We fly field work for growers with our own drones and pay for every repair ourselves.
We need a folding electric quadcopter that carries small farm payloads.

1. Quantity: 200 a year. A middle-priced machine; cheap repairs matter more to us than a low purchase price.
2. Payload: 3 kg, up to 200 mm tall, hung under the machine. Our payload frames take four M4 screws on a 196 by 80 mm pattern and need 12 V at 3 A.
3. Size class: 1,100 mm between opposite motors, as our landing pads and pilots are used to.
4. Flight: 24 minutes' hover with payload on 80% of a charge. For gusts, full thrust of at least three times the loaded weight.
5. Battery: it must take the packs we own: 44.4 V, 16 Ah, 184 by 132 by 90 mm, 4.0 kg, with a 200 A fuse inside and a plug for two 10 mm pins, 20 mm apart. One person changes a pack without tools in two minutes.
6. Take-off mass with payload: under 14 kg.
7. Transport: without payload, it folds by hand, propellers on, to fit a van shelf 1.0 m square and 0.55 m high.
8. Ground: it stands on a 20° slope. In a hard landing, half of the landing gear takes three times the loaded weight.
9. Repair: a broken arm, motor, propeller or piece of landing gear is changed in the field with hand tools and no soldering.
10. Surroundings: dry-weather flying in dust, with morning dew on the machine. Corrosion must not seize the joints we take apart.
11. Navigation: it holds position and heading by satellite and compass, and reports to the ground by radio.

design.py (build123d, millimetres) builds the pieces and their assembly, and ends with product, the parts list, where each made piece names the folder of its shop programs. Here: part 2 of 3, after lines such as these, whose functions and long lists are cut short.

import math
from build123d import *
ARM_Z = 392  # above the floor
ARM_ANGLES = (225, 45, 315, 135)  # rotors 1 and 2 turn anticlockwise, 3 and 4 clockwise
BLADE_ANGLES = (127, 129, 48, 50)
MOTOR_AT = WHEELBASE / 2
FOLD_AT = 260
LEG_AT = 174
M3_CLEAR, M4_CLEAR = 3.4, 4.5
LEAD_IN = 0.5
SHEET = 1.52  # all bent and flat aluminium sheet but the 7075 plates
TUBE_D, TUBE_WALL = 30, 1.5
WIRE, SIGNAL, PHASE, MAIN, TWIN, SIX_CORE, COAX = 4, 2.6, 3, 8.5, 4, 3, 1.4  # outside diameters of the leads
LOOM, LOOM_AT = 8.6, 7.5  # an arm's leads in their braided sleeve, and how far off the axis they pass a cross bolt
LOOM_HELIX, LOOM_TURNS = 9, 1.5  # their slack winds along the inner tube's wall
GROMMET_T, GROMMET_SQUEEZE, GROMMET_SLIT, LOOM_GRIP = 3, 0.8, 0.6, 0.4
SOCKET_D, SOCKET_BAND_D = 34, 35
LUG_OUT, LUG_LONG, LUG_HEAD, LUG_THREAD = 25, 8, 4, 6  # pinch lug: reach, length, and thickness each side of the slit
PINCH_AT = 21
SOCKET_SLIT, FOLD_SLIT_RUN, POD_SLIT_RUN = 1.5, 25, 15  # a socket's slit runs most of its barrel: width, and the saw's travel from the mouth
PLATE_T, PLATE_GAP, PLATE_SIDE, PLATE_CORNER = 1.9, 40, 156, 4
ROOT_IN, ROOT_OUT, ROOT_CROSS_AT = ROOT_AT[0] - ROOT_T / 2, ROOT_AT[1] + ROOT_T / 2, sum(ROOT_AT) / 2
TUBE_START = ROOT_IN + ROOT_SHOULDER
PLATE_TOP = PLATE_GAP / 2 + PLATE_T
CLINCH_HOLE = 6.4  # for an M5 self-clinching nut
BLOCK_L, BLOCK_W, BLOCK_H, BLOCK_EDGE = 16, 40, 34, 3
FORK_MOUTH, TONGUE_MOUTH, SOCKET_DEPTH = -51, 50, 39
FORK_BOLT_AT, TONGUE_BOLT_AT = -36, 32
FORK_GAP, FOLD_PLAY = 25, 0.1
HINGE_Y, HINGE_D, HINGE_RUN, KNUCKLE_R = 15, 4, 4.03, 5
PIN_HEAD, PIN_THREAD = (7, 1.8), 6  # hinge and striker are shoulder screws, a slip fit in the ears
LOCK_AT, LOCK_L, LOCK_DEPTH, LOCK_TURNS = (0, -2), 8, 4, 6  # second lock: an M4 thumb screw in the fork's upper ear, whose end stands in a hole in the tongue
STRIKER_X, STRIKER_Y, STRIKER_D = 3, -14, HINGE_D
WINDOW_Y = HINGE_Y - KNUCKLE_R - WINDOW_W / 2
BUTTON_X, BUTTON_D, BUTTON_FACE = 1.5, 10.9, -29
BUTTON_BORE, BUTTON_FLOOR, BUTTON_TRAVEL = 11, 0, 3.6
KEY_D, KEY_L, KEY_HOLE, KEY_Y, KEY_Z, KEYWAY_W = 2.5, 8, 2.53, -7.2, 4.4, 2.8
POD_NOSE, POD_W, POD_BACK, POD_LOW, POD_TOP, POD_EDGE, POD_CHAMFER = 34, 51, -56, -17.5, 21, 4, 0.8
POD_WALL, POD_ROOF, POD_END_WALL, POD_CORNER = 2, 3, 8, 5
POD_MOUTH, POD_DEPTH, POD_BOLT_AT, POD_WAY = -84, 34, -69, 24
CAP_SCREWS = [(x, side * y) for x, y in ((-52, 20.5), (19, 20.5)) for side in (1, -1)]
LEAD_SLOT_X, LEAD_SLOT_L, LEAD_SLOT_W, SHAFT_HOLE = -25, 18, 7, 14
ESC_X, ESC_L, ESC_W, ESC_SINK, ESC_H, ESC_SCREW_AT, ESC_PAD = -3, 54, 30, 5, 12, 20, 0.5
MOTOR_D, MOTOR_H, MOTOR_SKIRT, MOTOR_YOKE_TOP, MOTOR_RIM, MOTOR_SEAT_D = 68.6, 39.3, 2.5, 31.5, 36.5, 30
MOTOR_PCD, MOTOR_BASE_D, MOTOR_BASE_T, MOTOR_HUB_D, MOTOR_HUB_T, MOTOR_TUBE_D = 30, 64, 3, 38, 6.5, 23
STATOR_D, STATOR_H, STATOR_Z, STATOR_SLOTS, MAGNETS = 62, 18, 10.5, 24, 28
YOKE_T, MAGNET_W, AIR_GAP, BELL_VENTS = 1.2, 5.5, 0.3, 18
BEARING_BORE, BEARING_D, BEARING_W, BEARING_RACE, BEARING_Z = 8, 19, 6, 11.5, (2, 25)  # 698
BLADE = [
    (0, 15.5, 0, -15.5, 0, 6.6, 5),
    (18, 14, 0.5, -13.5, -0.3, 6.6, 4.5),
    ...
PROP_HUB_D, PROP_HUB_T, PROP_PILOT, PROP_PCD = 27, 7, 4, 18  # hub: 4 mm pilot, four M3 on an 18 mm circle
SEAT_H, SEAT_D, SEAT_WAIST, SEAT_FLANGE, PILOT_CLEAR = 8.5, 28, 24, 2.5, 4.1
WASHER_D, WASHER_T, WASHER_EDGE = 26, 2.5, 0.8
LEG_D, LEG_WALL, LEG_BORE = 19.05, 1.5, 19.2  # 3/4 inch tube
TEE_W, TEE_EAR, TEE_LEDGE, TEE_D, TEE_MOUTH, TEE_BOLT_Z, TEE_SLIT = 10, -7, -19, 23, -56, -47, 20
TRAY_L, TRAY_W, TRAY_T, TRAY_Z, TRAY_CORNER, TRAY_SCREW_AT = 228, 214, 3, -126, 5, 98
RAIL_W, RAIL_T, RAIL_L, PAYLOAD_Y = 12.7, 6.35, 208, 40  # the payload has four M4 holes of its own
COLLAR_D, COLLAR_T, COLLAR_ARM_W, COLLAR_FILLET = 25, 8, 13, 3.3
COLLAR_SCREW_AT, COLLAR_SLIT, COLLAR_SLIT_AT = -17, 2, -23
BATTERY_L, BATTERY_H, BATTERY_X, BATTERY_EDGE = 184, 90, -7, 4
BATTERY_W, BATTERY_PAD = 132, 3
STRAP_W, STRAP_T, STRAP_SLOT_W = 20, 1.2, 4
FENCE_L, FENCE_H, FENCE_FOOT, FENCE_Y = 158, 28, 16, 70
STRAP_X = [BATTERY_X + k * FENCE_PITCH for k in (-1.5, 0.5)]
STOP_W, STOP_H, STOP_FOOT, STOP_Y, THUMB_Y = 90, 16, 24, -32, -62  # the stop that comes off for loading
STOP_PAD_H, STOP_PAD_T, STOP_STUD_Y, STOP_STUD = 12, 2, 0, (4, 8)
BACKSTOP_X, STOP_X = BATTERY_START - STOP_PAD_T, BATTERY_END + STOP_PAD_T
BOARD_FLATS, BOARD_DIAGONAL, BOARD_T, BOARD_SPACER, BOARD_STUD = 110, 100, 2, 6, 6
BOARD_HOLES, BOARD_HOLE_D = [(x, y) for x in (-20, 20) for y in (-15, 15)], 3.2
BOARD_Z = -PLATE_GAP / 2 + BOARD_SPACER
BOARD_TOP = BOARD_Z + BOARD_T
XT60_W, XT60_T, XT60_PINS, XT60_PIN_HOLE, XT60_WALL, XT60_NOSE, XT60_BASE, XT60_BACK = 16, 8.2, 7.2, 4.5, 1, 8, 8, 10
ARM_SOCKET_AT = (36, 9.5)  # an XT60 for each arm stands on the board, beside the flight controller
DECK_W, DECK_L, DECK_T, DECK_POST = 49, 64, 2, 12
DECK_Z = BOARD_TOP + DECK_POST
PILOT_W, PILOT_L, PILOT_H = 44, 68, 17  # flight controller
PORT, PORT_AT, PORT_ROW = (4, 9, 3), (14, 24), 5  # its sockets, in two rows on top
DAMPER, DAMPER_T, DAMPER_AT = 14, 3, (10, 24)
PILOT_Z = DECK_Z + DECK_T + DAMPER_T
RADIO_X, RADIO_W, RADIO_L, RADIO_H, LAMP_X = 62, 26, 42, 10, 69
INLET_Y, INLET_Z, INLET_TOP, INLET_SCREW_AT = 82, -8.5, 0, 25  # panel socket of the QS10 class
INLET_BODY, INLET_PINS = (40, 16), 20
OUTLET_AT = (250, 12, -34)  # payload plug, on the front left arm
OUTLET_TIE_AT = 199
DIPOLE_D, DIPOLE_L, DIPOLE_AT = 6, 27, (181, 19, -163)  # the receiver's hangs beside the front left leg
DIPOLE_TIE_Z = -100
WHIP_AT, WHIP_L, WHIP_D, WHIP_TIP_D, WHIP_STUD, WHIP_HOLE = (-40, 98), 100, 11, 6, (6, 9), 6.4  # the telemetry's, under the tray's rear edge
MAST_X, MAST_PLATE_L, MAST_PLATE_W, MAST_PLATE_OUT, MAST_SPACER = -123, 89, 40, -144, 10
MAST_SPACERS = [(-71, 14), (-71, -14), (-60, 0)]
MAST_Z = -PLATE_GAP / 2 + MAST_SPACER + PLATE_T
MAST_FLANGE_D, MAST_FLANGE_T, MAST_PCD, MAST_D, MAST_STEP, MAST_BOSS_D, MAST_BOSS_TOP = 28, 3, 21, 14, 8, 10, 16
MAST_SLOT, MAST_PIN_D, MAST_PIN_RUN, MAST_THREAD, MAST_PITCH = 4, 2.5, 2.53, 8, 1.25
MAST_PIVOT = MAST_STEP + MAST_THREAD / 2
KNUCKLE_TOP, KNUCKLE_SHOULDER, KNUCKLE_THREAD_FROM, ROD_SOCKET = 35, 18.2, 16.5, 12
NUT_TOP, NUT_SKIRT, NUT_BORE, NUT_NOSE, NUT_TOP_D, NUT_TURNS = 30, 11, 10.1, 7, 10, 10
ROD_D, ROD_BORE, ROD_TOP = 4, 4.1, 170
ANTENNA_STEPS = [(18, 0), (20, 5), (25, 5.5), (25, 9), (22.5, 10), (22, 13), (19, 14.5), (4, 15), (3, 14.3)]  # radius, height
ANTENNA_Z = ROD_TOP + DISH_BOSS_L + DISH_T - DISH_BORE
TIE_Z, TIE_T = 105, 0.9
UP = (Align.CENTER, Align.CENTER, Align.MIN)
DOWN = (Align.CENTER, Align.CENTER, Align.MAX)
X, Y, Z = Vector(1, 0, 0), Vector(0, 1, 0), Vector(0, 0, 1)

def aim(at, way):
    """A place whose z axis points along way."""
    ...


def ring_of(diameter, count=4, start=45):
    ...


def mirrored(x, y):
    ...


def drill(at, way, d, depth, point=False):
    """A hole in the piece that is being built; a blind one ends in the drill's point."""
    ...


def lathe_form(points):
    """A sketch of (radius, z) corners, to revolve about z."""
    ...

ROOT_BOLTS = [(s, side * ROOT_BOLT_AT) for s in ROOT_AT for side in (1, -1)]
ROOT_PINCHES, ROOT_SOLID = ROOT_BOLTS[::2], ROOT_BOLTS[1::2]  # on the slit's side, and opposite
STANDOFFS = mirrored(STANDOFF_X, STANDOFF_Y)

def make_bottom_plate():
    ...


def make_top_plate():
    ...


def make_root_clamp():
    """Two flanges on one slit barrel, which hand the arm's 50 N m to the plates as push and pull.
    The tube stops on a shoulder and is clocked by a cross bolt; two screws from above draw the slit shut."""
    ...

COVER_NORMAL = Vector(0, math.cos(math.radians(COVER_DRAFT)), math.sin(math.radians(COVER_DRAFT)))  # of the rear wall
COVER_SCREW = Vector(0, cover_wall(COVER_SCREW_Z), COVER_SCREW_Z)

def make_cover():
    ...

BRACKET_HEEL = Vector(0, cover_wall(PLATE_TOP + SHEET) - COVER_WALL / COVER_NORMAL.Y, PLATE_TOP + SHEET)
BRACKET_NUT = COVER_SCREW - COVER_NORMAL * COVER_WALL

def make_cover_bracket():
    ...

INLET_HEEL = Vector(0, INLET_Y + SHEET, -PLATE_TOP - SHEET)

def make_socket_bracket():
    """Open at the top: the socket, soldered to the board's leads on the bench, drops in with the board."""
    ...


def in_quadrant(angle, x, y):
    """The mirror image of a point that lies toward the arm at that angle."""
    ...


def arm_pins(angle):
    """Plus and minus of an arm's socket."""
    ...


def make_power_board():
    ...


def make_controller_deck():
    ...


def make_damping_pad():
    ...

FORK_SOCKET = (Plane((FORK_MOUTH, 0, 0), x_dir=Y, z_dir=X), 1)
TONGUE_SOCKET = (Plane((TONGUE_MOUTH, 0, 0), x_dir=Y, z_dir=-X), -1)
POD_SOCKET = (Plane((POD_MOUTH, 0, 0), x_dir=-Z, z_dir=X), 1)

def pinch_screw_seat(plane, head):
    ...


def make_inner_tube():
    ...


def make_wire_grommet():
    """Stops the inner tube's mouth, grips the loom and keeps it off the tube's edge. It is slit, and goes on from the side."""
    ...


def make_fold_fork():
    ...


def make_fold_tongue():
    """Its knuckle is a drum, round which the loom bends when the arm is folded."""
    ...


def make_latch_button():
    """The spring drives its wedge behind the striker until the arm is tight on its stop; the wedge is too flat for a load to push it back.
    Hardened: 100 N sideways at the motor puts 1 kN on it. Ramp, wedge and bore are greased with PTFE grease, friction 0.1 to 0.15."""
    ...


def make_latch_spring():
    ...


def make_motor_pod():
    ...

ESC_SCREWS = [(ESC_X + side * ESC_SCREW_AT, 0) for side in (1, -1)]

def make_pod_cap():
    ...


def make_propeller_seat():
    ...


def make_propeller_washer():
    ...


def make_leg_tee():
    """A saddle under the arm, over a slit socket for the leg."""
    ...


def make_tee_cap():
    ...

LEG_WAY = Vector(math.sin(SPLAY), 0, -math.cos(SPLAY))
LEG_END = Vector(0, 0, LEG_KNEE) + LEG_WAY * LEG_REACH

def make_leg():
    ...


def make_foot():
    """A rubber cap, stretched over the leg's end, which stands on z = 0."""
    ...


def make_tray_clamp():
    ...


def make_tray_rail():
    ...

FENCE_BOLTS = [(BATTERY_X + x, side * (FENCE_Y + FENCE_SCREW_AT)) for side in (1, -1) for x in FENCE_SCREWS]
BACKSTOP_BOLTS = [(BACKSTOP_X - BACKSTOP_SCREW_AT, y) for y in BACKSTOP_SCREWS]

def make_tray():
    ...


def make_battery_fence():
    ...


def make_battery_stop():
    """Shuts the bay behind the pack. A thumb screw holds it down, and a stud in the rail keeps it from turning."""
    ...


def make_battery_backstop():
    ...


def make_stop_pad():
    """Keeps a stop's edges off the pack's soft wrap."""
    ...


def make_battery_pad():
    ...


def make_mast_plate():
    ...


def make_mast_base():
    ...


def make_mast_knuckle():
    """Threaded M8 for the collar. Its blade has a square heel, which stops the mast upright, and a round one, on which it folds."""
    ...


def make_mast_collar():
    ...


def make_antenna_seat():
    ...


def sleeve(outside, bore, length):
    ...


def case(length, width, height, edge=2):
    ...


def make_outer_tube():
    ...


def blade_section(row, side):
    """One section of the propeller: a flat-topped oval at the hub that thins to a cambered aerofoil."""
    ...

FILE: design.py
def make_propeller_ccw():
    with BuildPart() as propeller:
        add(Solid.make_loft([blade_section(row, -1) for row in BLADE[:0:-1]] + [blade_section(row, 1) for row in BLADE]))
        Cylinder(PROP_HUB_D / 2, PROP_HUB_T)
        for side in (1, -1):
            drill(Z * side * PROP_HUB_T / 2, Z * side, SEAT_D + 1, PROP_HUB_T)  # flat seats
        Hole(PROP_PILOT / 2)
        with Locations(*ring_of(PROP_PCD)):
            Hole(M3_CLEAR / 2)
    return propeller.part


def make_propeller_cw():
    with BuildPart() as propeller:
        mirror(make_propeller_ccw(), Plane.XZ)
    return propeller.part


BEARING_TOP = BEARING_Z[1] + BEARING_W


def make_motor_base():
    with BuildPart() as base:
        revolve(lathe_form([(BEARING_D / 2, 0), (MOTOR_BASE_D / 2, 0), (MOTOR_BASE_D / 2, MOTOR_BASE_T), (MOTOR_HUB_D / 2, MOTOR_BASE_T), (MOTOR_HUB_D / 2, MOTOR_HUB_T),
                            (MOTOR_TUBE_D / 2, MOTOR_HUB_T), (MOTOR_TUBE_D / 2, BEARING_TOP), (BEARING_D / 2, BEARING_TOP), (BEARING_D / 2, BEARING_Z[1]),
                            (BEARING_D / 2 - 1, BEARING_Z[1]), (BEARING_D / 2 - 1, BEARING_Z[0] + BEARING_W), (BEARING_D / 2, BEARING_Z[0] + BEARING_W)]), Axis.Z)
        with Locations(*ring_of(MOTOR_PCD)):
            Hole(4 / 2)
        with BuildSketch(), PolarLocations(-LEAD_SLOT_X, 6):
            SlotOverall(LEAD_SLOT_L, LEAD_SLOT_W, rotation=90)  # for air, and the phase leads
        extrude(amount=MOTOR_BASE_T, mode=Mode.SUBTRACT)
    return base.part


def make_motor_windings():
    with BuildPart() as stator:
        with BuildSketch(Plane.XY.offset(STATOR_Z)):
            Circle(MOTOR_HUB_D / 2 + 1)
            with PolarLocations(STATOR_D / 2, STATOR_SLOTS):
                Rectangle(STATOR_D / 4, 2.6, align=(Align.MAX, Align.CENTER))  # teeth
                Rectangle(1.2, 6.2, align=(Align.MAX, Align.CENTER))  # pole shoes
            Circle(MOTOR_TUBE_D / 2, mode=Mode.SUBTRACT)
        extrude(amount=STATOR_H)
        with Locations((0, 0, STATOR_Z + STATOR_H / 2)), PolarLocations(-LEAD_SLOT_X, STATOR_SLOTS):
            Box(8, 5.2, STATOR_H + 5)  # coils
    return stator.part


def make_motor_yoke():
    """The bell's steel ring with its magnets."""
    with BuildPart() as yoke:
        with Locations((0, 0, MOTOR_SKIRT)):
            add(sleeve(MOTOR_D, MOTOR_D - 2 * YOKE_T, MOTOR_YOKE_TOP - MOTOR_SKIRT))
        with Locations((0, 0, STATOR_Z)), PolarLocations(STATOR_D / 2 + AIR_GAP, MAGNETS):
            Box(MOTOR_D / 2 - STATOR_D / 2 - AIR_GAP - YOKE_T / 2, MAGNET_W, STATOR_H, align=(Align.MIN, Align.CENTER, Align.MIN))
    return yoke.part


def make_motor_bell():
    rim = MOTOR_D / 2
    with BuildPart() as bell:
        revolve(lathe_form([(BEARING_BORE / 2, BEARING_TOP), (BEARING_RACE / 2, BEARING_TOP), (BEARING_RACE / 2, MOTOR_YOKE_TOP), (MOTOR_SEAT_D / 2 - 2, MOTOR_YOKE_TOP),
                            (MOTOR_SEAT_D / 2, MOTOR_RIM), (rim - 2, MOTOR_RIM - 1.5), (rim - 2, MOTOR_YOKE_TOP), (rim, MOTOR_YOKE_TOP), (rim, MOTOR_RIM - 1), (rim - 1, MOTOR_RIM),
                            (MOTOR_SEAT_D / 2, MOTOR_H - 1), (MOTOR_SEAT_D / 2, MOTOR_H), (BEARING_BORE / 2, MOTOR_H)]), Axis.Z)
        with Locations(*ring_of(PROP_PCD)):
            Hole(3 / 2)
        with Locations((0, 0, MOTOR_YOKE_TOP + 2)), PolarLocations(rim, BELL_VENTS):
            Box(6, 9, 1.4, mode=Mode.SUBTRACT)
    return bell.part


CIRCLIP_T, CIRCLIP_GROOVE, CIRCLIP_D = 0.8, 7.6, 11  # DIN 471, 8 mm shaft
PILOT_TOP = MOTOR_H + SEAT_H + PROP_HUB_T + 1.5


def make_motor_shaft():
    shaft, groove = BEARING_BORE / 2, BEARING_Z[0] - CIRCLIP_T
    with BuildPart() as part:
        revolve(lathe_form([(0, 0.2), (shaft, 0.2), (shaft, groove), (CIRCLIP_GROOVE / 2, groove), (CIRCLIP_GROOVE / 2, BEARING_Z[0]), (shaft, BEARING_Z[0]), (shaft, MOTOR_H),
                            (PROP_PILOT / 2, MOTOR_H), (PROP_PILOT / 2, PILOT_TOP - LEAD_IN), (PROP_PILOT / 2 - LEAD_IN, PILOT_TOP), (0, PILOT_TOP)]), Axis.Z)
    return part.part


def make_motor_circlip():
    with BuildPart() as clip:
        add(sleeve(CIRCLIP_D, CIRCLIP_GROOVE, CIRCLIP_T))
        Box(CIRCLIP_D, 1.8, CIRCLIP_T, align=(Align.MIN, Align.CENTER, Align.MIN), mode=Mode.SUBTRACT)
    return clip.part


def make_bearing_inner_ring():
    return sleeve(BEARING_RACE, BEARING_BORE, BEARING_W)


def make_bearing_outer_ring():
    return sleeve(BEARING_D, BEARING_RACE + 0.1, BEARING_W)


def make_speed_controller():
    """A finned heat sink, the board with its transistors on it, and two capacitors."""
    with BuildPart() as unit:
        Box(ESC_L, ESC_W, ESC_H - 2, align=UP)
        with Locations((0, 0, 1.5), (0, 0, 3.5)), GridLocations(0, ESC_W, 1, 2):
            Box(ESC_L, 6, 1, mode=Mode.SUBTRACT)
        with Locations((ESC_L / 3, 0, 0)):
            Box(6, 16, ESC_H, align=UP)  # phase terminals
        with Locations((-ESC_L / 5, 0, ESC_H + 1)), GridLocations(0, ESC_W - 8, 1, 2):
            Cylinder(4, 20, rotation=(0, 90, 0))
        for side in (1, -1):
            drill((side * ESC_SCREW_AT, 0, 0), Z, 3, ESC_SINK)
    return unit.part


def make_thermal_pad():
    with BuildPart() as pad:
        with BuildSketch():
            RectangleRounded(ESC_L, ESC_W, 1)
            with GridLocations(2 * ESC_SCREW_AT, 0, 2, 1):
                Circle(M4_CLEAR / 2, mode=Mode.SUBTRACT)
        extrude(amount=ESC_PAD)
    return pad.part


def make_flight_controller():
    with BuildPart() as unit:
        add(case(PILOT_W, PILOT_L, PILOT_H, 4))
        with Locations((0, 0, PILOT_H)), GridLocations(2 * PORT_AT[0], 2 * PORT_AT[1] / (PORT_ROW - 1), 2, PORT_ROW):
            Box(*PORT, align=DOWN, mode=Mode.SUBTRACT)
    return unit.part


def make_signal_plug():
    """Throttle signal and its ground; the lead enters from above."""
    with BuildPart() as plug:
        Box(PORT[0] + PLUG_GRIP, PORT[1] + PLUG_GRIP, 2 * PORT[2], align=UP)
    return plug.part


def make_receiver_aerial():
    """A helical dipole in a moulded sleeve; its lead enters at z = 0."""
    with BuildPart() as aerial:
        Cylinder(DIPOLE_D / 2, DIPOLE_L, align=DOWN)
        fillet(aerial.edges().filter_by(GeomType.CIRCLE), DIPOLE_D / 4)
    return aerial.part


def make_telemetry_aerial():
    """A whip that hangs from z = 0; its lead leaves through the threaded stud."""
    stud, long = WHIP_STUD
    with BuildPart() as aerial:
        revolve(lathe_form([(0, long), (stud / 2, long), (stud / 2, 0), (WHIP_D / 2, 0), (WHIP_D / 2, -WHIP_L / 5), (WHIP_TIP_D / 2, -WHIP_L), (0, -WHIP_L)]), Axis.Z)
        fillet(aerial.edges().filter_by(GeomType.CIRCLE).sort_by(Axis.Z)[0], WHIP_TIP_D / 3)
    return aerial.part


def make_receiver():
    return case(RADIO_W, RADIO_L, RADIO_H)


def make_telemetry_radio():
    return case(RADIO_W, RADIO_L, RADIO_H + 1)


LAMP = (16, 24, 8)


def make_status_lamp():
    return case(*LAMP)


def make_antenna():
    with BuildPart() as antenna:
        revolve(lathe_form([(0, 0), *ANTENNA_STEPS, (0, ANTENNA_STEPS[-1][1])]), Axis.Z)
    return antenna.part


def make_mast_rod():
    return sleeve(ROD_D, ROD_D / 2, ROD_TOP - KNUCKLE_TOP + ROD_SOCKET)


def make_battery():
    with BuildPart() as pack:
        Box(BATTERY_L, BATTERY_W, BATTERY_H, align=UP)
        fillet(pack.edges(), BATTERY_EDGE)
    return pack.part


def make_battery_strap():
    """A loop over the battery and under the tray."""
    with BuildPart() as strap:
        with BuildSketch(Plane.YZ) as loop:
            with Locations((0, -TRAY_T)):
                Rectangle(BATTERY_W, TRAY_T + BATTERY_PAD + BATTERY_H, align=(Align.CENTER, Align.MIN))
            fillet(loop.vertices().group_by(Axis.Y)[-1], BATTERY_EDGE)
            inside = loop.sketch_local
            offset(amount=STRAP_T)
            add(inside, mode=Mode.SUBTRACT)
        extrude(amount=STRAP_W / 2, both=True)
    return strap.part


INLET_FLANGE, INLET_SHROUD, INLET_BACK, PLUG_L, PLUG_GRIP = 4, 17, 12, 26, 0.06


def make_battery_socket():
    """Panel socket with two 10 mm pins; its flange lies behind the panel, under z = 0."""
    with BuildPart() as socket:
        with BuildSketch():
            SlotCenterToCenter(2 * INLET_SCREW_AT, INLET_BODY[1] - 6)
        extrude(amount=-INLET_FLANGE)
        with BuildSketch(Plane.XY.offset(-INLET_BACK)):
            RectangleRounded(*INLET_BODY, 1.5)
        extrude(amount=INLET_BACK + INLET_SHROUD)
        Box(INLET_BODY[0] - 2, INLET_BODY[1] - 2, INLET_SHROUD, align=UP, mode=Mode.SUBTRACT)
        with GridLocations(2 * INLET_SCREW_AT, 0, 2, 1):
            Hole(3 / 2)
    return socket.part


def make_battery_plug():
    with BuildPart() as plug:
        Box(INLET_BODY[0] - 2 + PLUG_GRIP, INLET_BODY[1] - 2 + PLUG_GRIP, INLET_SHROUD, align=UP)
        with Locations((0, 0, INLET_SHROUD)):
            add(case(INLET_BODY[0] + 1, INLET_BODY[1] + 0.5, PLUG_L))
    return plug.part


def xt60_face(inset=0):
    """Keyed by its two cut corners."""
    with BuildSketch() as face:
        Rectangle(XT60_W - 2 * inset, XT60_T - 2 * inset)
        chamfer(face.vertices().group_by(Axis.X)[-1], 2.5 - 0.6 * inset)
    return face.sketch


def make_payload_plug():
    """XT60 with its wire cap; the lead enters at z = 0."""
    with BuildPart() as plug:
        extrude(xt60_face(), amount=34)
        chamfer(plug.edges().group_by(Axis.Z)[0], 1.5)
        with Locations((0, 0, 34)), GridLocations(XT60_PINS, 0, 2, 1):
            Hole(1.75, XT60_NOSE)
    return plug.part


def make_arm_socket():
    """The live half of an XT60 pair, which stands on the board at z = 0."""
    with BuildPart() as socket:
        extrude(xt60_face(), amount=XT60_BASE)
        extrude(xt60_face(XT60_WALL - PLUG_GRIP / 2), amount=XT60_BASE + XT60_NOSE)
        with GridLocations(XT60_PINS, 0, 2, 1):
            Cylinder(XT60_PIN_HOLE / 2 - 0.1, BOARD_T + 1.5, align=DOWN)
    return socket.part


def make_arm_plug():
    with BuildPart() as plug:
        extrude(xt60_face(), amount=XT60_NOSE + XT60_BACK)
        extrude(xt60_face(XT60_WALL), amount=XT60_NOSE, mode=Mode.SUBTRACT)
    return plug.part


def cable_tie(post, lead, width):
    """Drawn tight round a post and the lead that lies against its +x side; both are diameters."""
    apart = (post + lead) / 2
    lean = math.degrees(math.acos((post - lead) / 2 / apart))
    with BuildPart() as tie:
        for band, mode in ((TIE_T, Mode.ADD), (0, Mode.SUBTRACT)):
            rounds = [(Vector(), post / 2 + band), (X * apart, lead / 2 + band)]
            with BuildSketch() as loop:
                for centre, radius in rounds:
                    with Locations(centre):
                        Circle(radius)
                Polygon(*[centre + X.rotate(Axis.Z, side * lean) * radius for side in (-1, 1) for centre, radius in rounds[::-side]], align=None)
            extrude(loop.sketch, amount=width / 2, both=True, mode=mode)
    return tie.part


# ---------------------------------------------------------------- standard parts

CROSS_BOLT_L, CROSS_BOLT_THREAD, BOARD_SPACER_THREAD = 40, 12, 5


def screw(d, length, head, key):
    """head: its (radius, z) corners; key: the hexagon socket across flats."""
    top = head[-1][1]
    with BuildPart() as part:
        revolve(lathe_form([(0, -length), (0.38 * d, -length), (d / 2, 0.12 * d - length), (d / 2, 0), *head, (0, top)]), Axis.Z)
        with BuildSketch(Plane.XY.offset(top)):
            RegularPolygon(key / 2, 6, major_radius=False)
        extrude(amount=-0.55 * top, mode=Mode.SUBTRACT)
    return part.part


def cap_screw(length):
    """ISO 4762, M3."""
    return screw(3, length, [(2.75, 0), (2.75, 2.7), (2.5, 3)], 2.5)


def button_screw(d, length):
    """ISO 7380."""
    return screw(d, length, [(0.95 * d, 0), (0.95 * d, 0.08 * d), (0.86 * d, 0.22 * d), (0.66 * d, 0.42 * d), (0.4 * d, 0.55 * d)], {3: 2, 4: 2.5, 5: 3}[d])


def make_cross_bolt():
    """DIN 7984, M3 x 40: a low head, and a plain shank where the loom passes."""
    return screw(3, CROSS_BOLT_L, [(2.75, 0), (2.75, 1.7), (2.45, 2)], 2)


def make_shoulder_screw():
    (head, high), tip = PIN_HEAD, -BLOCK_H - PIN_THREAD
    with BuildPart() as part:
        add(screw(3, -tip, [(head / 2, 0), (head / 2, high - 0.3), (head / 2 - 0.3, high)], 2.5))
        revolve(lathe_form([(0, 0), (HINGE_D / 2, 0), (HINGE_D / 2, 0.2 - BLOCK_H), (HINGE_D / 2 - 0.2, -BLOCK_H), (0, -BLOCK_H)]), Axis.Z)
    return part.part


def standoff(length, flats=5.5, thread=3):
    with BuildPart() as part:
        with BuildSketch():
            RegularPolygon(flats / 2, 6, major_radius=False)
            Circle(thread / 2, mode=Mode.SUBTRACT)
        extrude(amount=length)
    return part.part


def make_board_spacer():
    """Male-female: screwed to the plate from below, its stud locates the board and takes the deck's post."""
    with BuildPart() as part:
        add(standoff(BOARD_SPACER))
        with Locations((0, 0, BOARD_SPACER_THREAD)):
            Cylinder(3 / 2, BOARD_SPACER + BOARD_STUD - BOARD_SPACER_THREAD, align=UP)
    return part.part


def make_lock_nut():
    with BuildPart() as nut:
        add(standoff(2.4))
        add(sleeve(5.2, 3, 4))
    return nut.part


def make_clinch_nut():
    with BuildPart() as nut:
        add(sleeve(8.7, 5, 2))
        with Locations((0, 0, -0.9)):
            add(sleeve(CLINCH_HOLE, 5, 0.9))
    return nut.part


def dowel(d, length):
    with BuildPart() as pin:
        Cylinder(d / 2, length, align=UP)
        chamfer(pin.edges().filter_by(GeomType.CIRCLE), d / 10)
    return pin.part


def make_stop_stud():
    d, length = STOP_STUD
    with BuildPart() as stud:
        Cylinder(d / 2, length, align=UP)
        chamfer(stud.edges().sort_by(Axis.Z)[-1], d / 10)
    return stud.part


def make_thumb_screw(length=10):
    with BuildPart() as part:
        Cylinder(8, 3.5, align=UP)
        with PolarLocations(8, 30):
            Box(0.6, 0.6, 3.5, align=UP, rotation=(0, 0, 45), mode=Mode.SUBTRACT)
        Cylinder(2, length, align=DOWN)
    return part.part


# ---------------------------------------------------------------- assembly

if __name__ == "__main__":
    hub = Pos(0, 0, ARM_Z)
    flip = Rot(180, 0, 0)
    half_turns = [Rot(0, 0, 0), Rot(0, 0, 180)]
    arms = [hub * Rot(0, 0, angle) for angle in ARM_ANGLES]
    folds = [arm * Pos(FOLD_AT, 0, 0) for arm in arms]
    pods = [arm * Pos(MOTOR_AT, 0, 0) for arm in arms]
    legs = [arm * Pos(LEG_AT, 0, 0) for arm in arms]
    stators = [pod * Pos(0, 0, POD_TOP) for pod in pods]
    rotors = [stator * Rot(0, 0, blade - arm) for stator, blade, arm in zip(stators, BLADE_ANGLES, ARM_ANGLES)]
    blades = [rotor * Pos(0, 0, MOTOR_H + SEAT_H + PROP_HUB_T / 2) for rotor in rotors]
    tray = hub * Pos(0, 0, TRAY_Z)
    mast = hub * Pos(MAST_X, 0, MAST_Z)
    inlet = hub * Plane((0, INLET_Y, INLET_Z), x_dir=X, z_dir=Y).location
    outlet = arms[2] * Plane(OUTLET_AT, x_dir=Y, z_dir=X).location
    outlet_tie = arms[2] * Plane((OUTLET_TIE_AT, 0, 0), x_dir=Y - Z, z_dir=X).location
    dipole = arms[2] * Pos(DIPOLE_AT)
    dipole_tie = legs[2] * Pos(0, 0, DIPOLE_TIE_Z) * Rot(0, 0, 120)
    whip = tray * Pos(*WHIP_AT, -TRAY_T)
    arm_sockets = [hub * Plane((x, y, BOARD_TOP), x_dir=(0, y, 0), z_dir=Z).location for x, y in (in_quadrant(angle, *ARM_SOCKET_AT) for angle in ARM_ANGLES)]
    ports = [in_quadrant(angle, *PORT_AT) for angle in ARM_ANGLES]
    stop, backstop = tray * Pos(STOP_X, STOP_Y, 0) * Rot(0, 0, -90), tray * Pos(BACKSTOP_X, 0, 0) * Rot(0, 0, 90)
    hubs, trays, masts = [hub], [tray], [mast]

    def at_each(places, shape, *spots):
        """Copies of a shape at each spot of each place."""
        return [place * spot * shape for place in places for spot in spots or [Location()]]

    def on(points, z, way=Z):
        return [aim((x, y, z), way) for x, y in points]

    m3x6, m3x8, m3x10 = (button_screw(3, length) for length in (6, 8, 10))
    pinch_screw, cross_bolt, shoulder_screw, lock_nut = cap_screw(10), make_cross_bolt(), make_shoulder_screw(), make_lock_nut()
    cross_bolts, fold_pins = [(FORK_BOLT_AT, 0), (TONGUE_BOLT_AT, 0)], [(0, HINGE_Y), (STRIKER_X, STRIKER_Y)]
    mast_screws = ring_of(MAST_PCD)

    assembly = Compound(children=[
        hub * Pos(0, 0, -PLATE_TOP) * make_bottom_plate(),  # Bottom plate-1
        hub * Pos(0, 0, PLATE_GAP / 2) * make_top_plate(),  # Top plate-1
        *at_each(hubs, standoff(PLATE_GAP), *on(STANDOFFS, -PLATE_GAP / 2)),  # Plate standoff
        *at_each(hubs, m3x10, *[aim((x, y, -PLATE_TOP - SHEET * (y > 0)), -Z) for x, y in STANDOFFS], *on(STANDOFFS, PLATE_TOP + SHEET)),  # Standoff screw
        *at_each(arms, make_root_clamp()),  # Root clamp
        *at_each(arms, m3x8, *on(ROOT_BOLTS, -PLATE_TOP, -Z)),  # Lower root screw
        *at_each(arms, m3x8, *on(ROOT_SOLID, PLATE_TOP)),  # Upper root screw
        *at_each(arms, cap_screw(30), *on(ROOT_PINCHES, PLATE_TOP)),  # Root pinch screw
        *at_each(arms, cross_bolt, Pos(ROOT_CROSS_AT, 0, SOCKET_D / 2)),  # Root bolt
        *at_each(arms, lock_nut, aim((ROOT_CROSS_AT, 0, -SOCKET_D / 2), -Z)),  # Root nut
        hub * make_cover(),  # Cover-1
        *at_each(hubs, make_cover_bracket(), *[turn * Pos(BRACKET_HEEL) * flip for turn in half_turns]),  # Cover bracket
        *at_each(hubs, make_clinch_nut(), *[turn * aim(BRACKET_NUT - COVER_NORMAL * SHEET, -COVER_NORMAL) for turn in half_turns]),  # Clinch nut
        *at_each(hubs, button_screw(5, 8), *[turn * aim(COVER_SCREW, COVER_NORMAL) for turn in half_turns]),  # Cover screw
        hub * Pos(INLET_HEEL) * half_turns[1] * make_socket_bracket(),  # Socket bracket-1
        inlet * make_battery_socket(),  # Battery socket-1
        *at_each([inlet], m3x6, *on([(INLET_SCREW_AT, 0), (-INLET_SCREW_AT, 0)], SHEET)),  # Socket screw
        inlet * make_battery_plug(),  # Battery plug-1
        outlet * make_payload_plug(),  # Payload plug-1
        outlet_tie * cable_tie(TUBE_D, TWIN, 3.6),  # Arm tie-1
        *at_each(hubs, make_board_spacer(), *on(BOARD_HOLES, -PLATE_GAP / 2)),  # Board spacer
        hub * Pos(0, 0, BOARD_Z) * make_power_board(),  # Power board-1
        *at_each(hubs, m3x6, *on(BOARD_HOLES, -PLATE_TOP, -Z)),  # Board screw
        *at_each(arm_sockets, make_arm_socket()),  # Arm socket
        *at_each(arm_sockets, make_arm_plug(), Pos(0, 0, XT60_BASE)),  # Arm plug
        *at_each(hubs, standoff(DECK_POST), *on(BOARD_HOLES, BOARD_TOP)),  # Deck post
        hub * Pos(0, 0, DECK_Z) * make_controller_deck(),  # Controller deck-1
        *at_each(hubs, m3x8, *on(BOARD_HOLES, DECK_Z + DECK_T)),  # Deck screw
        *at_each(hubs, make_damping_pad(), *[Pos(x, y, DECK_Z + DECK_T) for x, y in mirrored(*DAMPER_AT)]),  # Damping pad
        hub * Pos(0, 0, PILOT_Z) * make_flight_controller(),  # Flight controller-1
        *at_each(hubs, make_signal_plug(), *[Pos(x, y, PILOT_Z + PILOT_H - PORT[2]) for x, y in ports]),  # Signal plug
        hub * Pos(RADIO_X, 0, PLATE_TOP) * make_receiver(),  # Receiver-1
        dipole * make_receiver_aerial(),  # Receiver aerial-1
        dipole_tie * cable_tie(LEG_D, COAX, 2.5),  # Leg tie-1
        hub * Pos(-RADIO_X, 0, PLATE_TOP) * make_telemetry_radio(),  # Telemetry radio-1
        whip * make_telemetry_aerial(),  # Telemetry aerial-1
        whip * Pos(0, 0, TRAY_T) * standoff(3.2, 10, WHIP_STUD[0]),  # Aerial nut-1
        hub * Pos(LAMP_X, 0, -PLATE_GAP / 2) * make_status_lamp(),  # Status lamp-1
        *at_each(arms, make_inner_tube()),  # Inner tube
        *at_each(arms, make_wire_grommet(), Plane.YZ.offset(TUBE_START).location),  # Wire grommet
        *at_each(folds, make_fold_fork()),  # Fold fork
        *at_each(folds, make_fold_tongue()),  # Fold tongue
        *at_each(folds, shoulder_screw, Pos(*fold_pins[0], BLOCK_H / 2)),  # Hinge pin
        *at_each(folds, shoulder_screw, Pos(*fold_pins[1], BLOCK_H / 2)),  # Striker pin
        *at_each(folds, lock_nut, *on(fold_pins, -BLOCK_H / 2, -Z)),  # Pin nut
        *at_each(folds, make_thumb_screw(LOCK_L), Pos(*LOCK_AT, BLOCK_H / 2)),  # Lock screw
        *at_each(folds, make_latch_button(), Pos(BUTTON_X, 0, 0)),  # Latch button
        *at_each(folds, make_latch_spring(), aim((BUTTON_X, BUTTON_FLOOR, 0), -Y)),  # Latch spring
        *at_each(folds, dowel(KEY_D, KEY_L), Pos(BUTTON_X, KEY_Y, KEY_Z)),  # Key pin
        *at_each(folds, pinch_screw, aim(*pinch_screw_seat(*FORK_SOCKET)), aim(*pinch_screw_seat(*TONGUE_SOCKET))),  # Fold pinch screw
        *at_each(folds, cross_bolt, *on(cross_bolts, SOCKET_D / 2)),  # Fold bolt
        *at_each(folds, lock_nut, *on(cross_bolts, -SOCKET_D / 2, -Z)),  # Fold nut
        *at_each(arms, make_outer_tube()),  # Outer tube
        *at_each(pods, make_motor_pod()),  # Motor pod
        *at_each(pods, pinch_screw, aim(*pinch_screw_seat(*POD_SOCKET))),  # Pod pinch screw
        *at_each(pods, cross_bolt, aim((POD_BOLT_AT, SOCKET_D / 2, 0), Y)),  # Pod bolt
        *at_each(pods, lock_nut, aim((POD_BOLT_AT, -SOCKET_D / 2, 0), -Y)),  # Pod nut
        *at_each(pods, make_pod_cap(), Pos(0, 0, POD_LOW - SHEET)),  # Pod cap
        *at_each(pods, m3x8, *on(CAP_SCREWS, POD_LOW - SHEET, -Z)),  # Cap screw
        *at_each(pods, make_thermal_pad(), Pos(ESC_X, 0, POD_LOW)),  # Thermal pad
        *at_each(pods, make_speed_controller(), Pos(ESC_X, 0, POD_LOW + ESC_PAD)),  # Speed controller
        *at_each(pods, m3x6, *on(ESC_SCREWS, POD_LOW - SHEET, -Z)),  # Controller screw
        *at_each(stators, make_motor_base()),  # Motor base
        *at_each(stators, make_motor_windings()),  # Motor windings
        *at_each(stators, make_bearing_outer_ring(), *[Pos(0, 0, z) for z in BEARING_Z]),  # Bearing outer ring
        *at_each(stators, button_screw(4, 8), *on(ring_of(MOTOR_PCD), -POD_ROOF, -Z)),  # Motor screw
        *at_each(rotors, make_bearing_inner_ring(), *[Pos(0, 0, z) for z in BEARING_Z]),  # Bearing inner ring
        *at_each(rotors, make_motor_shaft()),  # Motor shaft
        *at_each(rotors, make_motor_circlip(), Pos(0, 0, BEARING_Z[0] - CIRCLIP_T)),  # Motor circlip
        *at_each(rotors, make_motor_yoke()),  # Motor yoke
        *at_each(rotors, make_motor_bell()),  # Motor bell
        *at_each(rotors, make_propeller_seat(), Pos(0, 0, MOTOR_H)),  # Propeller seat
        *at_each(blades[:2], make_propeller_ccw()),  # Propeller CCW
        *at_each(blades[2:], make_propeller_cw()),  # Propeller CW
        *at_each(blades, make_propeller_washer(), Pos(0, 0, PROP_HUB_T / 2)),  # Propeller washer
        *at_each(blades, cap_screw(25), *on(ring_of(PROP_PCD), PROP_HUB_T / 2 + WASHER_T)),  # Propeller screw
        *at_each(legs, make_leg_tee()),  # Leg tee
        *at_each(legs, make_tee_cap()),  # Tee cap
        *at_each(legs, cap_screw(12), *on([(0, PINCH_AT), (0, -PINCH_AT)], LUG_HEAD)),  # Tee screw
        *at_each(legs, make_leg()),  # Leg
        *at_each(legs, button_screw(3, 30), aim((0, -TEE_D / 2, TEE_BOLT_Z), -Y)),  # Leg bolt
        *at_each(legs, lock_nut, aim((0, TEE_D / 2, TEE_BOLT_Z), Y)),  # Leg nut
        *at_each(legs, make_foot(), aim(LEG_END, -LEG_WAY)),  # Foot

        *at_each(legs, make_tray_clamp(), Pos(0, 0, TRAY_Z)),  # Tray clamp
        *at_each(legs, cap_screw(12), aim((COLLAR_SCREW_AT, COLLAR_ARM_W / 2, TRAY_Z + COLLAR_T / 2), Y)),  # Tray pinch screw
        tray * Pos(0, 0, -TRAY_T) * make_tray(),  # Tray-1
        *at_each(trays, make_tray_rail(), *[Pos(side * TRAY_SCREW_AT, 0, -TRAY_T - RAIL_T) for side in (1, -1)]),  # Tray rail
        *at_each(trays, button_screw(4, 16), *on(mirrored(TRAY_SCREW_AT, TRAY_SCREW_AT), -TRAY_T - RAIL_T, -Z)),  # Tray screw
        *at_each(trays, make_battery_fence(), *[Pos(BATTERY_X, 0, 0) * turn * Pos(0, FENCE_Y, 0) for turn in half_turns]),  # Battery fence
        *at_each(trays, m3x10, *on(FENCE_BOLTS, SHEET)),  # Fence screw
        *at_each(trays, lock_nut, *on(FENCE_BOLTS, -TRAY_T, -Z)),  # Fence nut
        backstop * make_battery_backstop(),  # Battery backstop-1
        *at_each(trays, m3x10, *on(BACKSTOP_BOLTS, SHEET)),  # Backstop screw
        *at_each(trays, lock_nut, *on(BACKSTOP_BOLTS, -TRAY_T, -Z)),  # Backstop nut
        stop * make_battery_stop(),  # Battery stop-1
        tray * aim((TRAY_SCREW_AT, STOP_STUD_Y, SHEET), -Z) * make_stop_stud(),  # Stop stud-1
        *at_each([backstop, stop], make_stop_pad(), Pos(0, 0, STOP_H - STOP_PAD_H / 2) * Plane.XZ.location),  # Stop pad
        tray * Pos(TRAY_SCREW_AT, THUMB_Y, SHEET) * make_thumb_screw(),  # Thumb screw-1
        tray * Pos(BATTERY_X, 0, 0) * make_battery_pad(),  # Battery pad-1
        tray * Pos(BATTERY_X, 0, BATTERY_PAD) * make_battery(),  # Battery-1
        *at_each(trays, make_battery_strap(), *[Pos(x, 0, 0) for x in STRAP_X]),  # Battery strap
        *at_each(hubs, standoff(MAST_SPACER), *on(MAST_SPACERS, -PLATE_GAP / 2)),  # Mast spacer
        *at_each(hubs, m3x6, *on(MAST_SPACERS, -PLATE_TOP, -Z), *on(MAST_SPACERS, MAST_Z)),  # Mast spacer screw
        hub * Pos(0, 0, MAST_Z - PLATE_T) * make_mast_plate(),  # Mast plate-1
        mast * make_mast_base(),  # Mast base-1
        *at_each(masts, m3x10, *on(mast_screws, MAST_FLANGE_T)),  # Mast screw
        *at_each(masts, lock_nut, *on(mast_screws, -PLATE_T, -Z)),  # Mast nut
        mast * make_mast_knuckle(),  # Mast knuckle-1
        mast * aim((0, -KEY_L / 2, MAST_PIVOT), Y) * dowel(MAST_PIN_D, KEY_L),  # Mast pin-1
        mast * make_mast_collar(),  # Mast collar-1
        mast * Pos(0, 0, KNUCKLE_TOP - ROD_SOCKET) * make_mast_rod(),  # Mast rod-1
        mast * Pos(0, 0, TIE_Z) * cable_tie(ROD_D, SIX_CORE, 2.5),  # Mast tie-1
        mast * Pos(0, 0, ANTENNA_Z) * make_antenna_seat(),  # Antenna seat-1
        mast * Pos(0, 0, ANTENNA_Z) * make_antenna(),  # Antenna-1
    ])

    # ------------------------------------------------------------ product

    ARM_NUMBERS = (1, 2, 3, 4)
    BLACK, CARBON, STEEL = "black anodised", "#2b2d31 plastic", "stainless steel"
    MOTOR = "brushless outrunner motor 6218, 135 KV, 44.4 V, 52 A"

    def made(folder, material="aluminium 6061-T6", finish=BLACK, **more):
        return {"folder": folder, "material": material, "finish": finish, **more}

    def unit(name, material, finish, grams, **more):
        return {"bought": name, "material": material, "finish": finish, "grams": grams, **more}

    def standard(name, finish=STEEL):
        return {"bought": name, "finish": finish}

    def tapped(points, d, pitch, start, end, male=False):
        return [{"male": male, "d": d, "pitch": pitch, "from": [x, y, start], "to": [x, y, end]} for x, y in points]

    def spacer(length, grams):
        return unit(f"hexagon standoff M3 x {length}, female-female, 5.5 across flats, aluminium", "aluminium", "red anodised", grams, threads=tapped([(0, 0)], 3, 0.5, 0, length))

    def of(name, k, count=1):
        """The copies of a piece on arm k."""
        return [f"{name}-{(k - 1) * count + i + 1}" for i in range(count)]

    def first(name, count):
        return of(name, 1, count)

    def propeller(k):
        return f"Propeller CCW-{k}" if k < 3 else f"Propeller CW-{k - 2}"

    def spot(place, *at):
        return [round(v, 3) for v in (place * Pos(*at)).position]

    def way(place, direction):
        return [round(v, 6) for v in (place * Pos(Vector(direction).normalized())).position - place.position]

    def via(body, place, *stations):
        """Points of a cable on one body: (x, y, z, direction) in the place's coordinates."""
        return [[body, spot(place, x, y, z), way(place, direction)] for x, y, z, direction in stations]

    def cable(d, colour, *runs):
        return {"d": d, "finish": f"{colour} rubber", "through": [point for run in runs for point in run]}

    def put(copies, direction, travel, place=hub):
        return {"put": copies if isinstance(copies, list) else [copies], "from": way(place, direction), "travel": travel}

    def motor_fixed(k):
        return [f"Motor base-{k}", f"Motor windings-{k}", *of("Bearing outer ring", k, 2)]

    def motor_turning(k):
        return [f"Motor yoke-{k}", f"Motor bell-{k}", f"Motor shaft-{k}", f"Motor circlip-{k}", *of("Bearing inner ring", k, 2)]

    def outer_arm(k):
        return [*[f"{name}-{k}" for name in ("Fold tongue", "Key pin", "Latch spring", "Outer tube", "Motor pod", "Pod pinch screw", "Pod bolt", "Pod nut", "Pod cap", "Thermal pad", "Speed controller")],
                *[f"{name}-{2 * k}" for name in ("Fold pinch screw", "Fold bolt", "Fold nut")],
                *of("Cap screw", k, 4), *of("Controller screw", k, 2), *of("Motor screw", k, 4), *motor_fixed(k)]

    def arm_steps(k):
        """The speed controller comes with its loom and plugs, which are drawn through pod, tubes and fold as these go together."""
        arm = arms[k - 1]
        return [
            {"group": f"tongue {k}", "steps": [
                {"put": [f"Fold tongue-{k}"]}, put(f"Latch spring-{k}", -Y, 30, arm), put(f"Latch button-{k}", -Y, 30, arm), put(f"Key pin-{k}", Z, 20)]},
            {"group": f"cap {k}", "steps": [
                {"put": [f"Pod cap-{k}"]}, put(f"Thermal pad-{k}", Z, 10), put(f"Speed controller-{k}", Z, 20), put(of("Controller screw", k, 2), -Z, 15)]},
            {"group": f"pod {k}", "steps": [
                {"put": [f"Motor pod-{k}"]}, put(motor_fixed(k) + motor_turning(k), Z, 30), put(of("Motor screw", k, 4), -Z, 60),
                put(f"@cap {k}", -Z, 30), put(of("Cap screw", k, 4), -Z, 15)]},
            {"group": f"arm {k}", "steps": [
                {"put": [f"Fold fork-{k}"]}, put(f"@tongue {k}", X, 30, arm), put([f"Hinge pin-{k}", f"Striker pin-{k}"], Z, 50), put(of("Pin nut", k, 2), -Z, 15), put(f"Lock screw-{k}", Z, 15),
                put(f"Inner tube-{k}", -X, 50, arm), put(f"Outer tube-{k}", X, 50, arm), put(f"@pod {k}", X, 45, arm),
                put(of("Fold bolt", k, 2), Z, 50), put(of("Fold nut", k, 2), -Z, 15), put(of("Fold pinch screw", k, 2), Z, 25),
                put(f"Pod bolt-{k}", Y, 50, arm), put(f"Pod nut-{k}", -Y, 15, arm), put(f"Pod pinch screw-{k}", Y, 25, arm),
                put(f"Wire grommet-{k}", -X, 15, arm)]},
            put(f"@arm {k}", X, 70, arm), put(f"Root bolt-{k}", Z, 50), put(f"Root nut-{k}", -Z, 15), put(of("Root pinch screw", k, 2), Z, 40),
        ]

    def post_steps(post, screw, count):
        """Each post is screwed to the bottom plate before the next is stood on it."""
        return [step for k in range(1, count + 1) for step in (put(f"{post}-{k}", Z, 15), put(f"{screw}-{k}", -Z, 15))]

    def leg_steps(k):
        arm = arms[k - 1]
        return [
            {"group": f"leg {k}", "steps": [
                {"put": [f"Leg-{k}"]}, put(f"Foot-{k}", LEG_WAY, 30, arm), put(f"Tray clamp-{k}", Z, 120), put(f"Tray pinch screw-{k}", Y, 25, arm),
                put(f"Leg tee-{k}", Z, 45), put(f"Leg bolt-{k}", -Y, 40, arm), put(f"Leg nut-{k}", Y, 15, arm)]},
            put(f"@leg {k}", -Z, 30), put(f"Tee cap-{k}", Z, 30), put(of("Tee screw", k, 2), Z, 25),
        ]

    ESC_END = MOTOR_AT + ESC_X - ESC_L / 2
    PHASE_END = POD_LOW + ESC_PAD + ESC_H
    PLUG_TOP, PORT_TOP = BOARD_TOP + XT60_BASE + XT60_NOSE + XT60_BACK, PILOT_Z + PILOT_H + PORT[2]
    FORK_CROSS_AT = FOLD_AT + FORK_BOLT_AT

    # The loom's middle line. A station: place along the arm, radius, angle from +y, and how fast it winds.
    # A fold draws 15 mm of the 23 that lie slack in the inner tube.
    quarters = round(4 * LOOM_TURNS)
    loom_step = (FORK_CROSS_AT - ROOT_CROSS_AT) / quarters
    inner_loom = [(TUBE_START - 1, LOOM_AT, 90, 0), (TUBE_START + GROMMET_T + 1, LOOM_AT, 90, 0),
                  *[(ROOT_CROSS_AT + i * loom_step, LOOM_HELIX, 90 * (i - quarters), math.pi / 2 / loom_step) for i in range(quarters)],
                  (FORK_CROSS_AT, LOOM_AT, 0, 0), (FOLD_AT - BLOCK_L, WINDOW_Y, 0, 0), (FOLD_AT - KNUCKLE_R, WINDOW_Y, 0, 0)]
    outer_loom = [(FOLD_AT + KNUCKLE_R, WINDOW_Y, 0, 0), (FOLD_AT + BLOCK_L, WINDOW_Y, 0, 0), (FOLD_AT + TONGUE_BOLT_AT, LOOM_AT, 0, 0),
                  (MOTOR_AT + POD_BOLT_AT, LOOM_AT, -90, 0), (MOTOR_AT + POD_BACK + POD_END_WALL, LOOM_AT - 0.5, -90, 0)]

    def in_loom(k, outward, aside):
        """The points of a lead that lies so far off the loom's middle."""
        def points(stations):
            for x, radius, angle, winding in stations:
                out, across = Y.rotate(Axis.X, angle), Z.rotate(Axis.X, angle)
                yield *(X * x + out * (radius + outward) + across * aside), X + across * radius * winding

        return via("frame", arms[k - 1], *points(inner_loom)) + via(f"arm {k}", arms[k - 1], *points(outer_loom))

    def arm_cables(k):
        arm, body, angle = arms[k - 1], f"arm {k}", ARM_ANGLES[k - 1]
        out, port = X.rotate(Axis.Z, angle), Vector(ports[k - 1])
        hand, toward_arm = math.copysign(1, out.X * out.Y), Y * math.copysign(1, out.Y)

        def from_plug(pin, reach):
            return via("frame", hub, (*pin, PLUG_TOP, Z), (*(Vector(*pin, PLUG_TOP + reach) + toward_arm * reach), toward_arm))

        def to_controller(y):
            return via(body, arm, (ESC_END, y, POD_LOW + 9, X))

        return [
            *[cable(WIRE, colour, from_plug(pin, reach), in_loom(k, 0, side * hand * WIRE / 2), to_controller(side * hand * 6))
              for colour, pin, reach, side in zip(("red", "black"), arm_pins(angle), (13, 9), (1, -1))],
            cable(SIGNAL, "white", via("frame", hub, (port.X, port.Y, PORT_TOP, Z), (*(port + out * 8 + Z * (PORT_TOP + 8)), out)), in_loom(k, SIGNAL, 0), to_controller(0)),
            {**cable(LOOM, "black", in_loom(k, 0, 0)), "finish": "black fabric"},
            *[cable(PHASE, "black", via(body, pods[k - 1], (LEAD_SLOT_X, y, POD_TOP + 8, -Z), (LEAD_SLOT_X, y, POD_TOP - 2, -Z), (LEAD_SLOT_X + 12, y, PHASE_END + 12, X),
                                       (ESC_X + ESC_L / 3 - 12, y, PHASE_END + 12, X), (ESC_X + ESC_L / 3, y, PHASE_END, -Z))) for y in (-4.5, 0, 4.5)],
        ]

    PLUG_END = INLET_Y + INLET_SHROUD + PLUG_L
    LEAD_Z = TRAY_Z + 32
    PAD_Z, OVER_PLUGS = BOARD_TOP + TWIN / 2, PLUG_TOP + 3

    product = {
        "name": "Folding 1100 mm utility quadcopter",
        "yearly": 200,
        "balances": True,
        "pieces": {
            "Bottom plate": made("bottom_plate", "aluminium 7075-T6"),
            "Top plate": made("top_plate", "aluminium 7075-T6"),
            "Controller deck": made("controller_deck", "phenolic laminate", CARBON),
            "Mast plate": made("mast_plate", "aluminium 7075-T6"),
            "Tray": made("tray", "phenolic laminate", CARBON),
            "Root clamp": made("root_clamp"),
            "Cover": made("cover", "ABS", "#d3d7dd paint"),
            "Cover bracket": made("cover_bracket", "aluminium 5052-H32"),
            "Socket bracket": made("socket_bracket", "aluminium 5052-H32"),
            "Power board": made("power_board", "FR4", "green"),
            "Damping pad": made("damping_pad", "foam", "black foam"),
            "Wire grommet": made("wire_grommet", "rubber EPDM", "black rubber"),
            "Fold fork": made("fold_fork", "aluminium 7075-T6", threads=[
                *tapped([LOCK_AT], 4, 0.7, FORK_GAP / 2, BLOCK_H / 2), *tapped([(FORK_MOUTH + LUG_LONG / 2, PINCH_AT)], 3, 0.5, -SOCKET_SLIT / 2, -LUG_THREAD)]),
            "Fold tongue": made("fold_tongue", "aluminium 7075-T6"),
            "Latch button": made("latch_button", "stainless steel 420", STEEL),
            "Latch spring": made("latch_spring", "stainless steel 304", STEEL),
            "Motor pod": made("motor_pod"),
            "Pod cap": made("pod_cap", "aluminium 5052-H32"),
            "Propeller seat": made("propeller_seat"),
            "Propeller washer": made("propeller_washer"),
            "Leg tee": made("leg_tee"),
            "Tee cap": made("tee_cap"),
            "Leg": made("leg"),
            "Foot": made("foot", "rubber EPDM", "black rubber"),
            "Tray clamp": made("tray_clamp"),
            "Tray rail": made("tray_rail"),
            "Battery fence": made("battery_fence", "aluminium 5052-H32"),
            "Battery stop": made("battery_stop", "aluminium 5052-H32"),
            "Battery backstop": made("battery_backstop", "aluminium 5052-H32"),
            "Stop pad": made("stop_pad", "foam", "black foam"),
            "Battery pad": made("battery_pad", "foam", "black foam"),
            "Mast base": made("mast_base"),
            "Mast knuckle": made("mast_knuckle", threads=tapped([(0, 0)], MAST_THREAD, MAST_PITCH, KNUCKLE_THREAD_FROM, KNUCKLE_TOP, male=True)),
            "Mast collar": made("mast_collar", threads=tapped([(0, 0)], MAST_THREAD, MAST_PITCH, MAST_STEP + NUT_SKIRT, NUT_TOP)),
            "Antenna seat": made("antenna_seat"),
            "Inner tube": made("inner_tube"),
            "Outer tube": unit("carbon fibre tube, roll-wrapped, 30 x 27 x 229", "carbon fibre", CARBON, 47),
            "Mast rod": unit("carbon fibre tube, pultruded, 4 x 2 x 147", "carbon fibre", CARBON, 2),
            "Propeller CCW": unit("carbon propeller 27 x 10, anticlockwise", "carbon fibre", "#3c4048 plastic", 97),
            "Propeller CW": unit("carbon propeller 27 x 10, clockwise", "carbon fibre", "#3c4048 plastic", 97),
            "Motor base": unit(MOTOR, "aluminium 7075", BLACK, 35, threads=tapped(ring_of(MOTOR_PCD), 4, 0.7, 0, MOTOR_HUB_T)),
            "Motor windings": unit(MOTOR, "copper on silicon steel", "copper", 154),
            "Motor yoke": unit(MOTOR, "steel and neodymium", BLACK, 84),
            "Motor bell": unit(MOTOR, "aluminium 7075", BLACK, 27, threads=tapped(ring_of(PROP_PCD), 3, 0.5, MOTOR_H, MOTOR_YOKE_TOP)),
            "Motor shaft": unit(MOTOR, "hardened steel", "ground steel", 17),
            "Motor circlip": unit(MOTOR, "spring steel", "blackened steel", 0.3),
            "Bearing inner ring": unit(MOTOR, "bearing steel", "ground steel", 2.4),
            "Bearing outer ring": unit(MOTOR, "bearing steel", "ground steel", 4.9),
            "Speed controller": unit("brushless speed controller 80 A, 12S, 44.4 V", "aluminium and FR4", "red anodised", 70,
                                     threads=tapped([(ESC_SCREW_AT, 0), (-ESC_SCREW_AT, 0)], 3, 0.5, 0, ESC_SINK)),
            "Thermal pad": unit("thermal pad 54 x 30 x 0.5", "silicone", "grey rubber", 2),
            "Flight controller": unit("flight controller with two inertial units and barometers, 5 V 2.5 W", "aluminium and FR4", "dark grey plastic", 75),
            "Receiver": unit("radio receiver 2.4 GHz, 5 V 0.5 W", "ABS", "black plastic", 15),
            "Telemetry radio": unit("telemetry radio 915 MHz, 5 V 1 W", "ABS", "dark grey plastic", 22),
            "Status lamp": unit("status LED module, 5 V 0.5 W", "PC", "white plastic", 6),
            "Antenna": unit("GNSS antenna with compass, 5 V 0.5 W", "ABS", "white plastic", 33),
            "Battery": unit("lithium polymer battery pack 12S, 44.4 V, 16 Ah, 25 C, with 200 A fuse, protection board and thermistor", "lithium polymer", "#35373a plastic", 4000),
            "Battery strap": unit("hook-and-loop battery strap 20 x 600", "webbing", "black fabric", 14, flexible=True),
            "Battery socket": unit("panel socket with two 10 mm pins, 220 A", "nylon", "yellow plastic", 45,
                                   threads=tapped([(INLET_SCREW_AT, 0), (-INLET_SCREW_AT, 0)], 3, 0.5, 0, -INLET_FLANGE)),
            "Battery plug": unit("anti-spark plug for two 10 mm pins, 220 A", "nylon", "yellow plastic", 45),
            "Payload plug": unit("XT60 plug, 60 A", "nylon", "#f0b83c plastic", 7),
            "Arm socket": unit("XT60 board socket, upright, 60 A", "nylon", "yellow plastic", 4),
            "Arm plug": unit("XT60 plug, 60 A", "nylon", "yellow plastic", 4),
            "Signal plug": unit("keyed signal plug, two pins", "nylon", "white plastic", 0.2),
            "Receiver aerial": unit("dipole aerial 2.4 GHz on a coaxial lead", "TPU", "black plastic", 3),
            "Telemetry aerial": unit("screw-mount whip aerial 915 MHz on a coaxial lead", "TPU", "black plastic", 14,
                                     threads=tapped([(0, 0)], WHIP_STUD[0], 1, 0, WHIP_STUD[1], male=True)),
            "Arm tie": unit("cable tie 3.6 x 150", "nylon", "black plastic", 0.5, flexible=True),
            **{name: unit("cable tie 2.5 x 100", "nylon", "black plastic", 0.1, flexible=True) for name in ("Mast tie", "Leg tie")},
            "Plate standoff": spacer(PLATE_GAP, 2.1),
            "Deck post": spacer(DECK_POST, 0.6),
            "Mast spacer": spacer(MAST_SPACER, 0.5),
            "Board spacer": unit("male-female hexagon standoff M3 x 6 + 6, 5.5 across flats, aluminium", "aluminium", "red anodised", 0.5, threads=[
                *tapped([(0, 0)], 3, 0.5, 0, BOARD_SPACER_THREAD), *tapped([(0, 0)], 3, 0.5, BOARD_SPACER, BOARD_SPACER + BOARD_STUD, male=True)]),
            "Thumb screw": unit("knurled thumb screw M4 x 10, low, head 16 x 3.5", "stainless steel 303", STEEL, 6, threads=tapped([(0, 0)], 4, 0.7, 0, -10, male=True)),
            "Lock screw": unit("knurled thumb screw M4 x 8, low, head 16 x 3.5", "stainless steel 303", STEEL, 6, threads=tapped([(0, 0)], 4, 0.7, 0, -LOCK_L, male=True)),
            **{name: unit("low-head shoulder screw 4 x 34, M3, hardened stainless", "hardened stainless steel", STEEL, 4.1,
                          threads=tapped([(0, 0)], 3, 0.5, -BLOCK_H, -BLOCK_H - PIN_THREAD, male=True)) for name in ("Hinge pin", "Striker pin")},
            **{name: unit("low-head socket screw M3 x 40, DIN 7984, stainless", "stainless steel 304", STEEL, 2.5,
                          threads=tapped([(0, 0)], 3, 0.5, CROSS_BOLT_THREAD - CROSS_BOLT_L, -CROSS_BOLT_L, male=True)) for name in ("Root bolt", "Fold bolt", "Pod bolt")},
            **{name: standard("ISO2338 2.5x8") for name in ("Key pin", "Mast pin")},
            **{name: standard("ISO10511 M3") for name in ("Root nut", "Pin nut", "Fold nut", "Pod nut", "Leg nut", "Fence nut", "Backstop nut", "Mast nut")},
            **{name: standard("ISO7380 M3x6") for name in ("Socket screw", "Board screw", "Controller screw", "Mast spacer screw")},
            **{name: standard("ISO7380 M3x8") for name in ("Lower root screw", "Upper root screw", "Deck screw", "Cap screw")},
            **{name: standard("ISO7380 M3x10") for name in ("Standoff screw", "Fence screw", "Backstop screw", "Mast screw")},
            **{name: standard("ISO4762 M3x10") for name in ("Fold pinch screw", "Pod pinch screw")},
            **{name: standard("ISO4762 M3x12") for name in ("Tee screw", "Tray pinch screw")},
            "Leg bolt": standard("ISO7380 M3x30"),
            "Root pinch screw": standard("ISO4762 M3x30"),
            "Propeller screw": standard("ISO4762 M3x25", "blackened steel"),
            "Motor screw": standard("ISO7380 M4x8"),
            "Tray screw": standard("ISO7380 M4x16"),
            "Cover screw": standard("ISO7380 M5x8"),
            "Clinch nut": standard("CLINCH M5"),
            "Stop stud": standard("STUD M4x8"),
            "Aerial nut": standard("ISO4035 M6"),
        },
        "bodies": {
            "frame": ["Bottom plate-1"],
            **{f"arm {k}": outer_arm(k) for k in ARM_NUMBERS},
            **{f"button {k}": [f"Latch button-{k}"] for k in ARM_NUMBERS},
            **{f"lock {k}": [f"Lock screw-{k}"] for k in ARM_NUMBERS},
            **{f"rotor {k}": [*motor_turning(k), f"Propeller seat-{k}", propeller(k), f"Propeller washer-{k}", *of("Propeller screw", k, 4)] for k in ARM_NUMBERS},
            "mast": ["Mast knuckle-1", "Mast rod-1", "Mast tie-1", "Antenna seat-1", "Antenna-1"],
            "collar": ["Mast collar-1"],
        },
        # Screws without a lock nut are set in medium threadlocker; the thumb screws have a nylon patch.
        # The folds' pinch screws are tightened to 0.6 N m; those of the pods, tees and tray clamps, whose rings are thin and softer, to 0.3 N m.
        # Tubes and cross bolts go in wet with jointing compound, which keeps water out of the sockets.
        "joins": [
            *[[f"{a}-{k}", f"{b}-{k}", how] for k in ARM_NUMBERS for a, b, how in (
                ("Key pin", "Fold tongue", "glue"),
                ("Inner tube", "Root clamp", "clamp"), ("Inner tube", "Fold fork", "clamp"), ("Outer tube", "Fold tongue", "clamp"), ("Outer tube", "Motor pod", "clamp"),
                ("Inner tube", "Leg tee", "clamp"), ("Leg", "Leg tee", "clamp"), ("Leg", "Tray clamp", "clamp"), ("Foot", "Leg", "press"),
                ("Wire grommet", "Inner tube", "press"))],
            *[[f"Arm socket-{k}", "Power board-1", "solder"] for k in ARM_NUMBERS],
            *[[f"Clinch nut-{k}", f"Cover bracket-{k}", "press"] for k in (1, 2)], ["Stop stud-1", "Battery stop-1", "press"],
            ["Mast pin-1", "Mast base-1", "press"], ["Mast rod-1", "Mast knuckle-1", "glue"], ["Mast rod-1", "Antenna seat-1", "glue"],
            ["Arm tie-1", "Inner tube-3", "tie"], ["Mast tie-1", "Mast rod-1", "tie"], ["Leg tie-1", "Leg-3", "tie"],
            # Stuck with double-sided tape, which peels off for service
            *[[pad, other, "glue"] for pad in first("Damping pad", 4) for other in ("Controller deck-1", "Flight controller-1")],
            ["Receiver-1", "Top plate-1", "glue"], ["Telemetry radio-1", "Top plate-1", "glue"], ["Status lamp-1", "Bottom plate-1", "glue"],
            ["Antenna-1", "Antenna seat-1", "glue"], ["Battery pad-1", "Tray-1", "glue"], ["Stop pad-1", "Battery backstop-1", "glue"], ["Stop pad-2", "Battery stop-1", "glue"],
            # Plugs hold by their sprung contacts, and pull apart by hand
            ["Battery plug-1", "Battery socket-1", "press"],
            *[join for k in ARM_NUMBERS for join in ([f"Arm plug-{k}", f"Arm socket-{k}", "press"], [f"Signal plug-{k}", "Flight controller-1", "press"])],
            *[[strap, "Battery-1", "tie"] for strap in first("Battery strap", 2)],
        ],
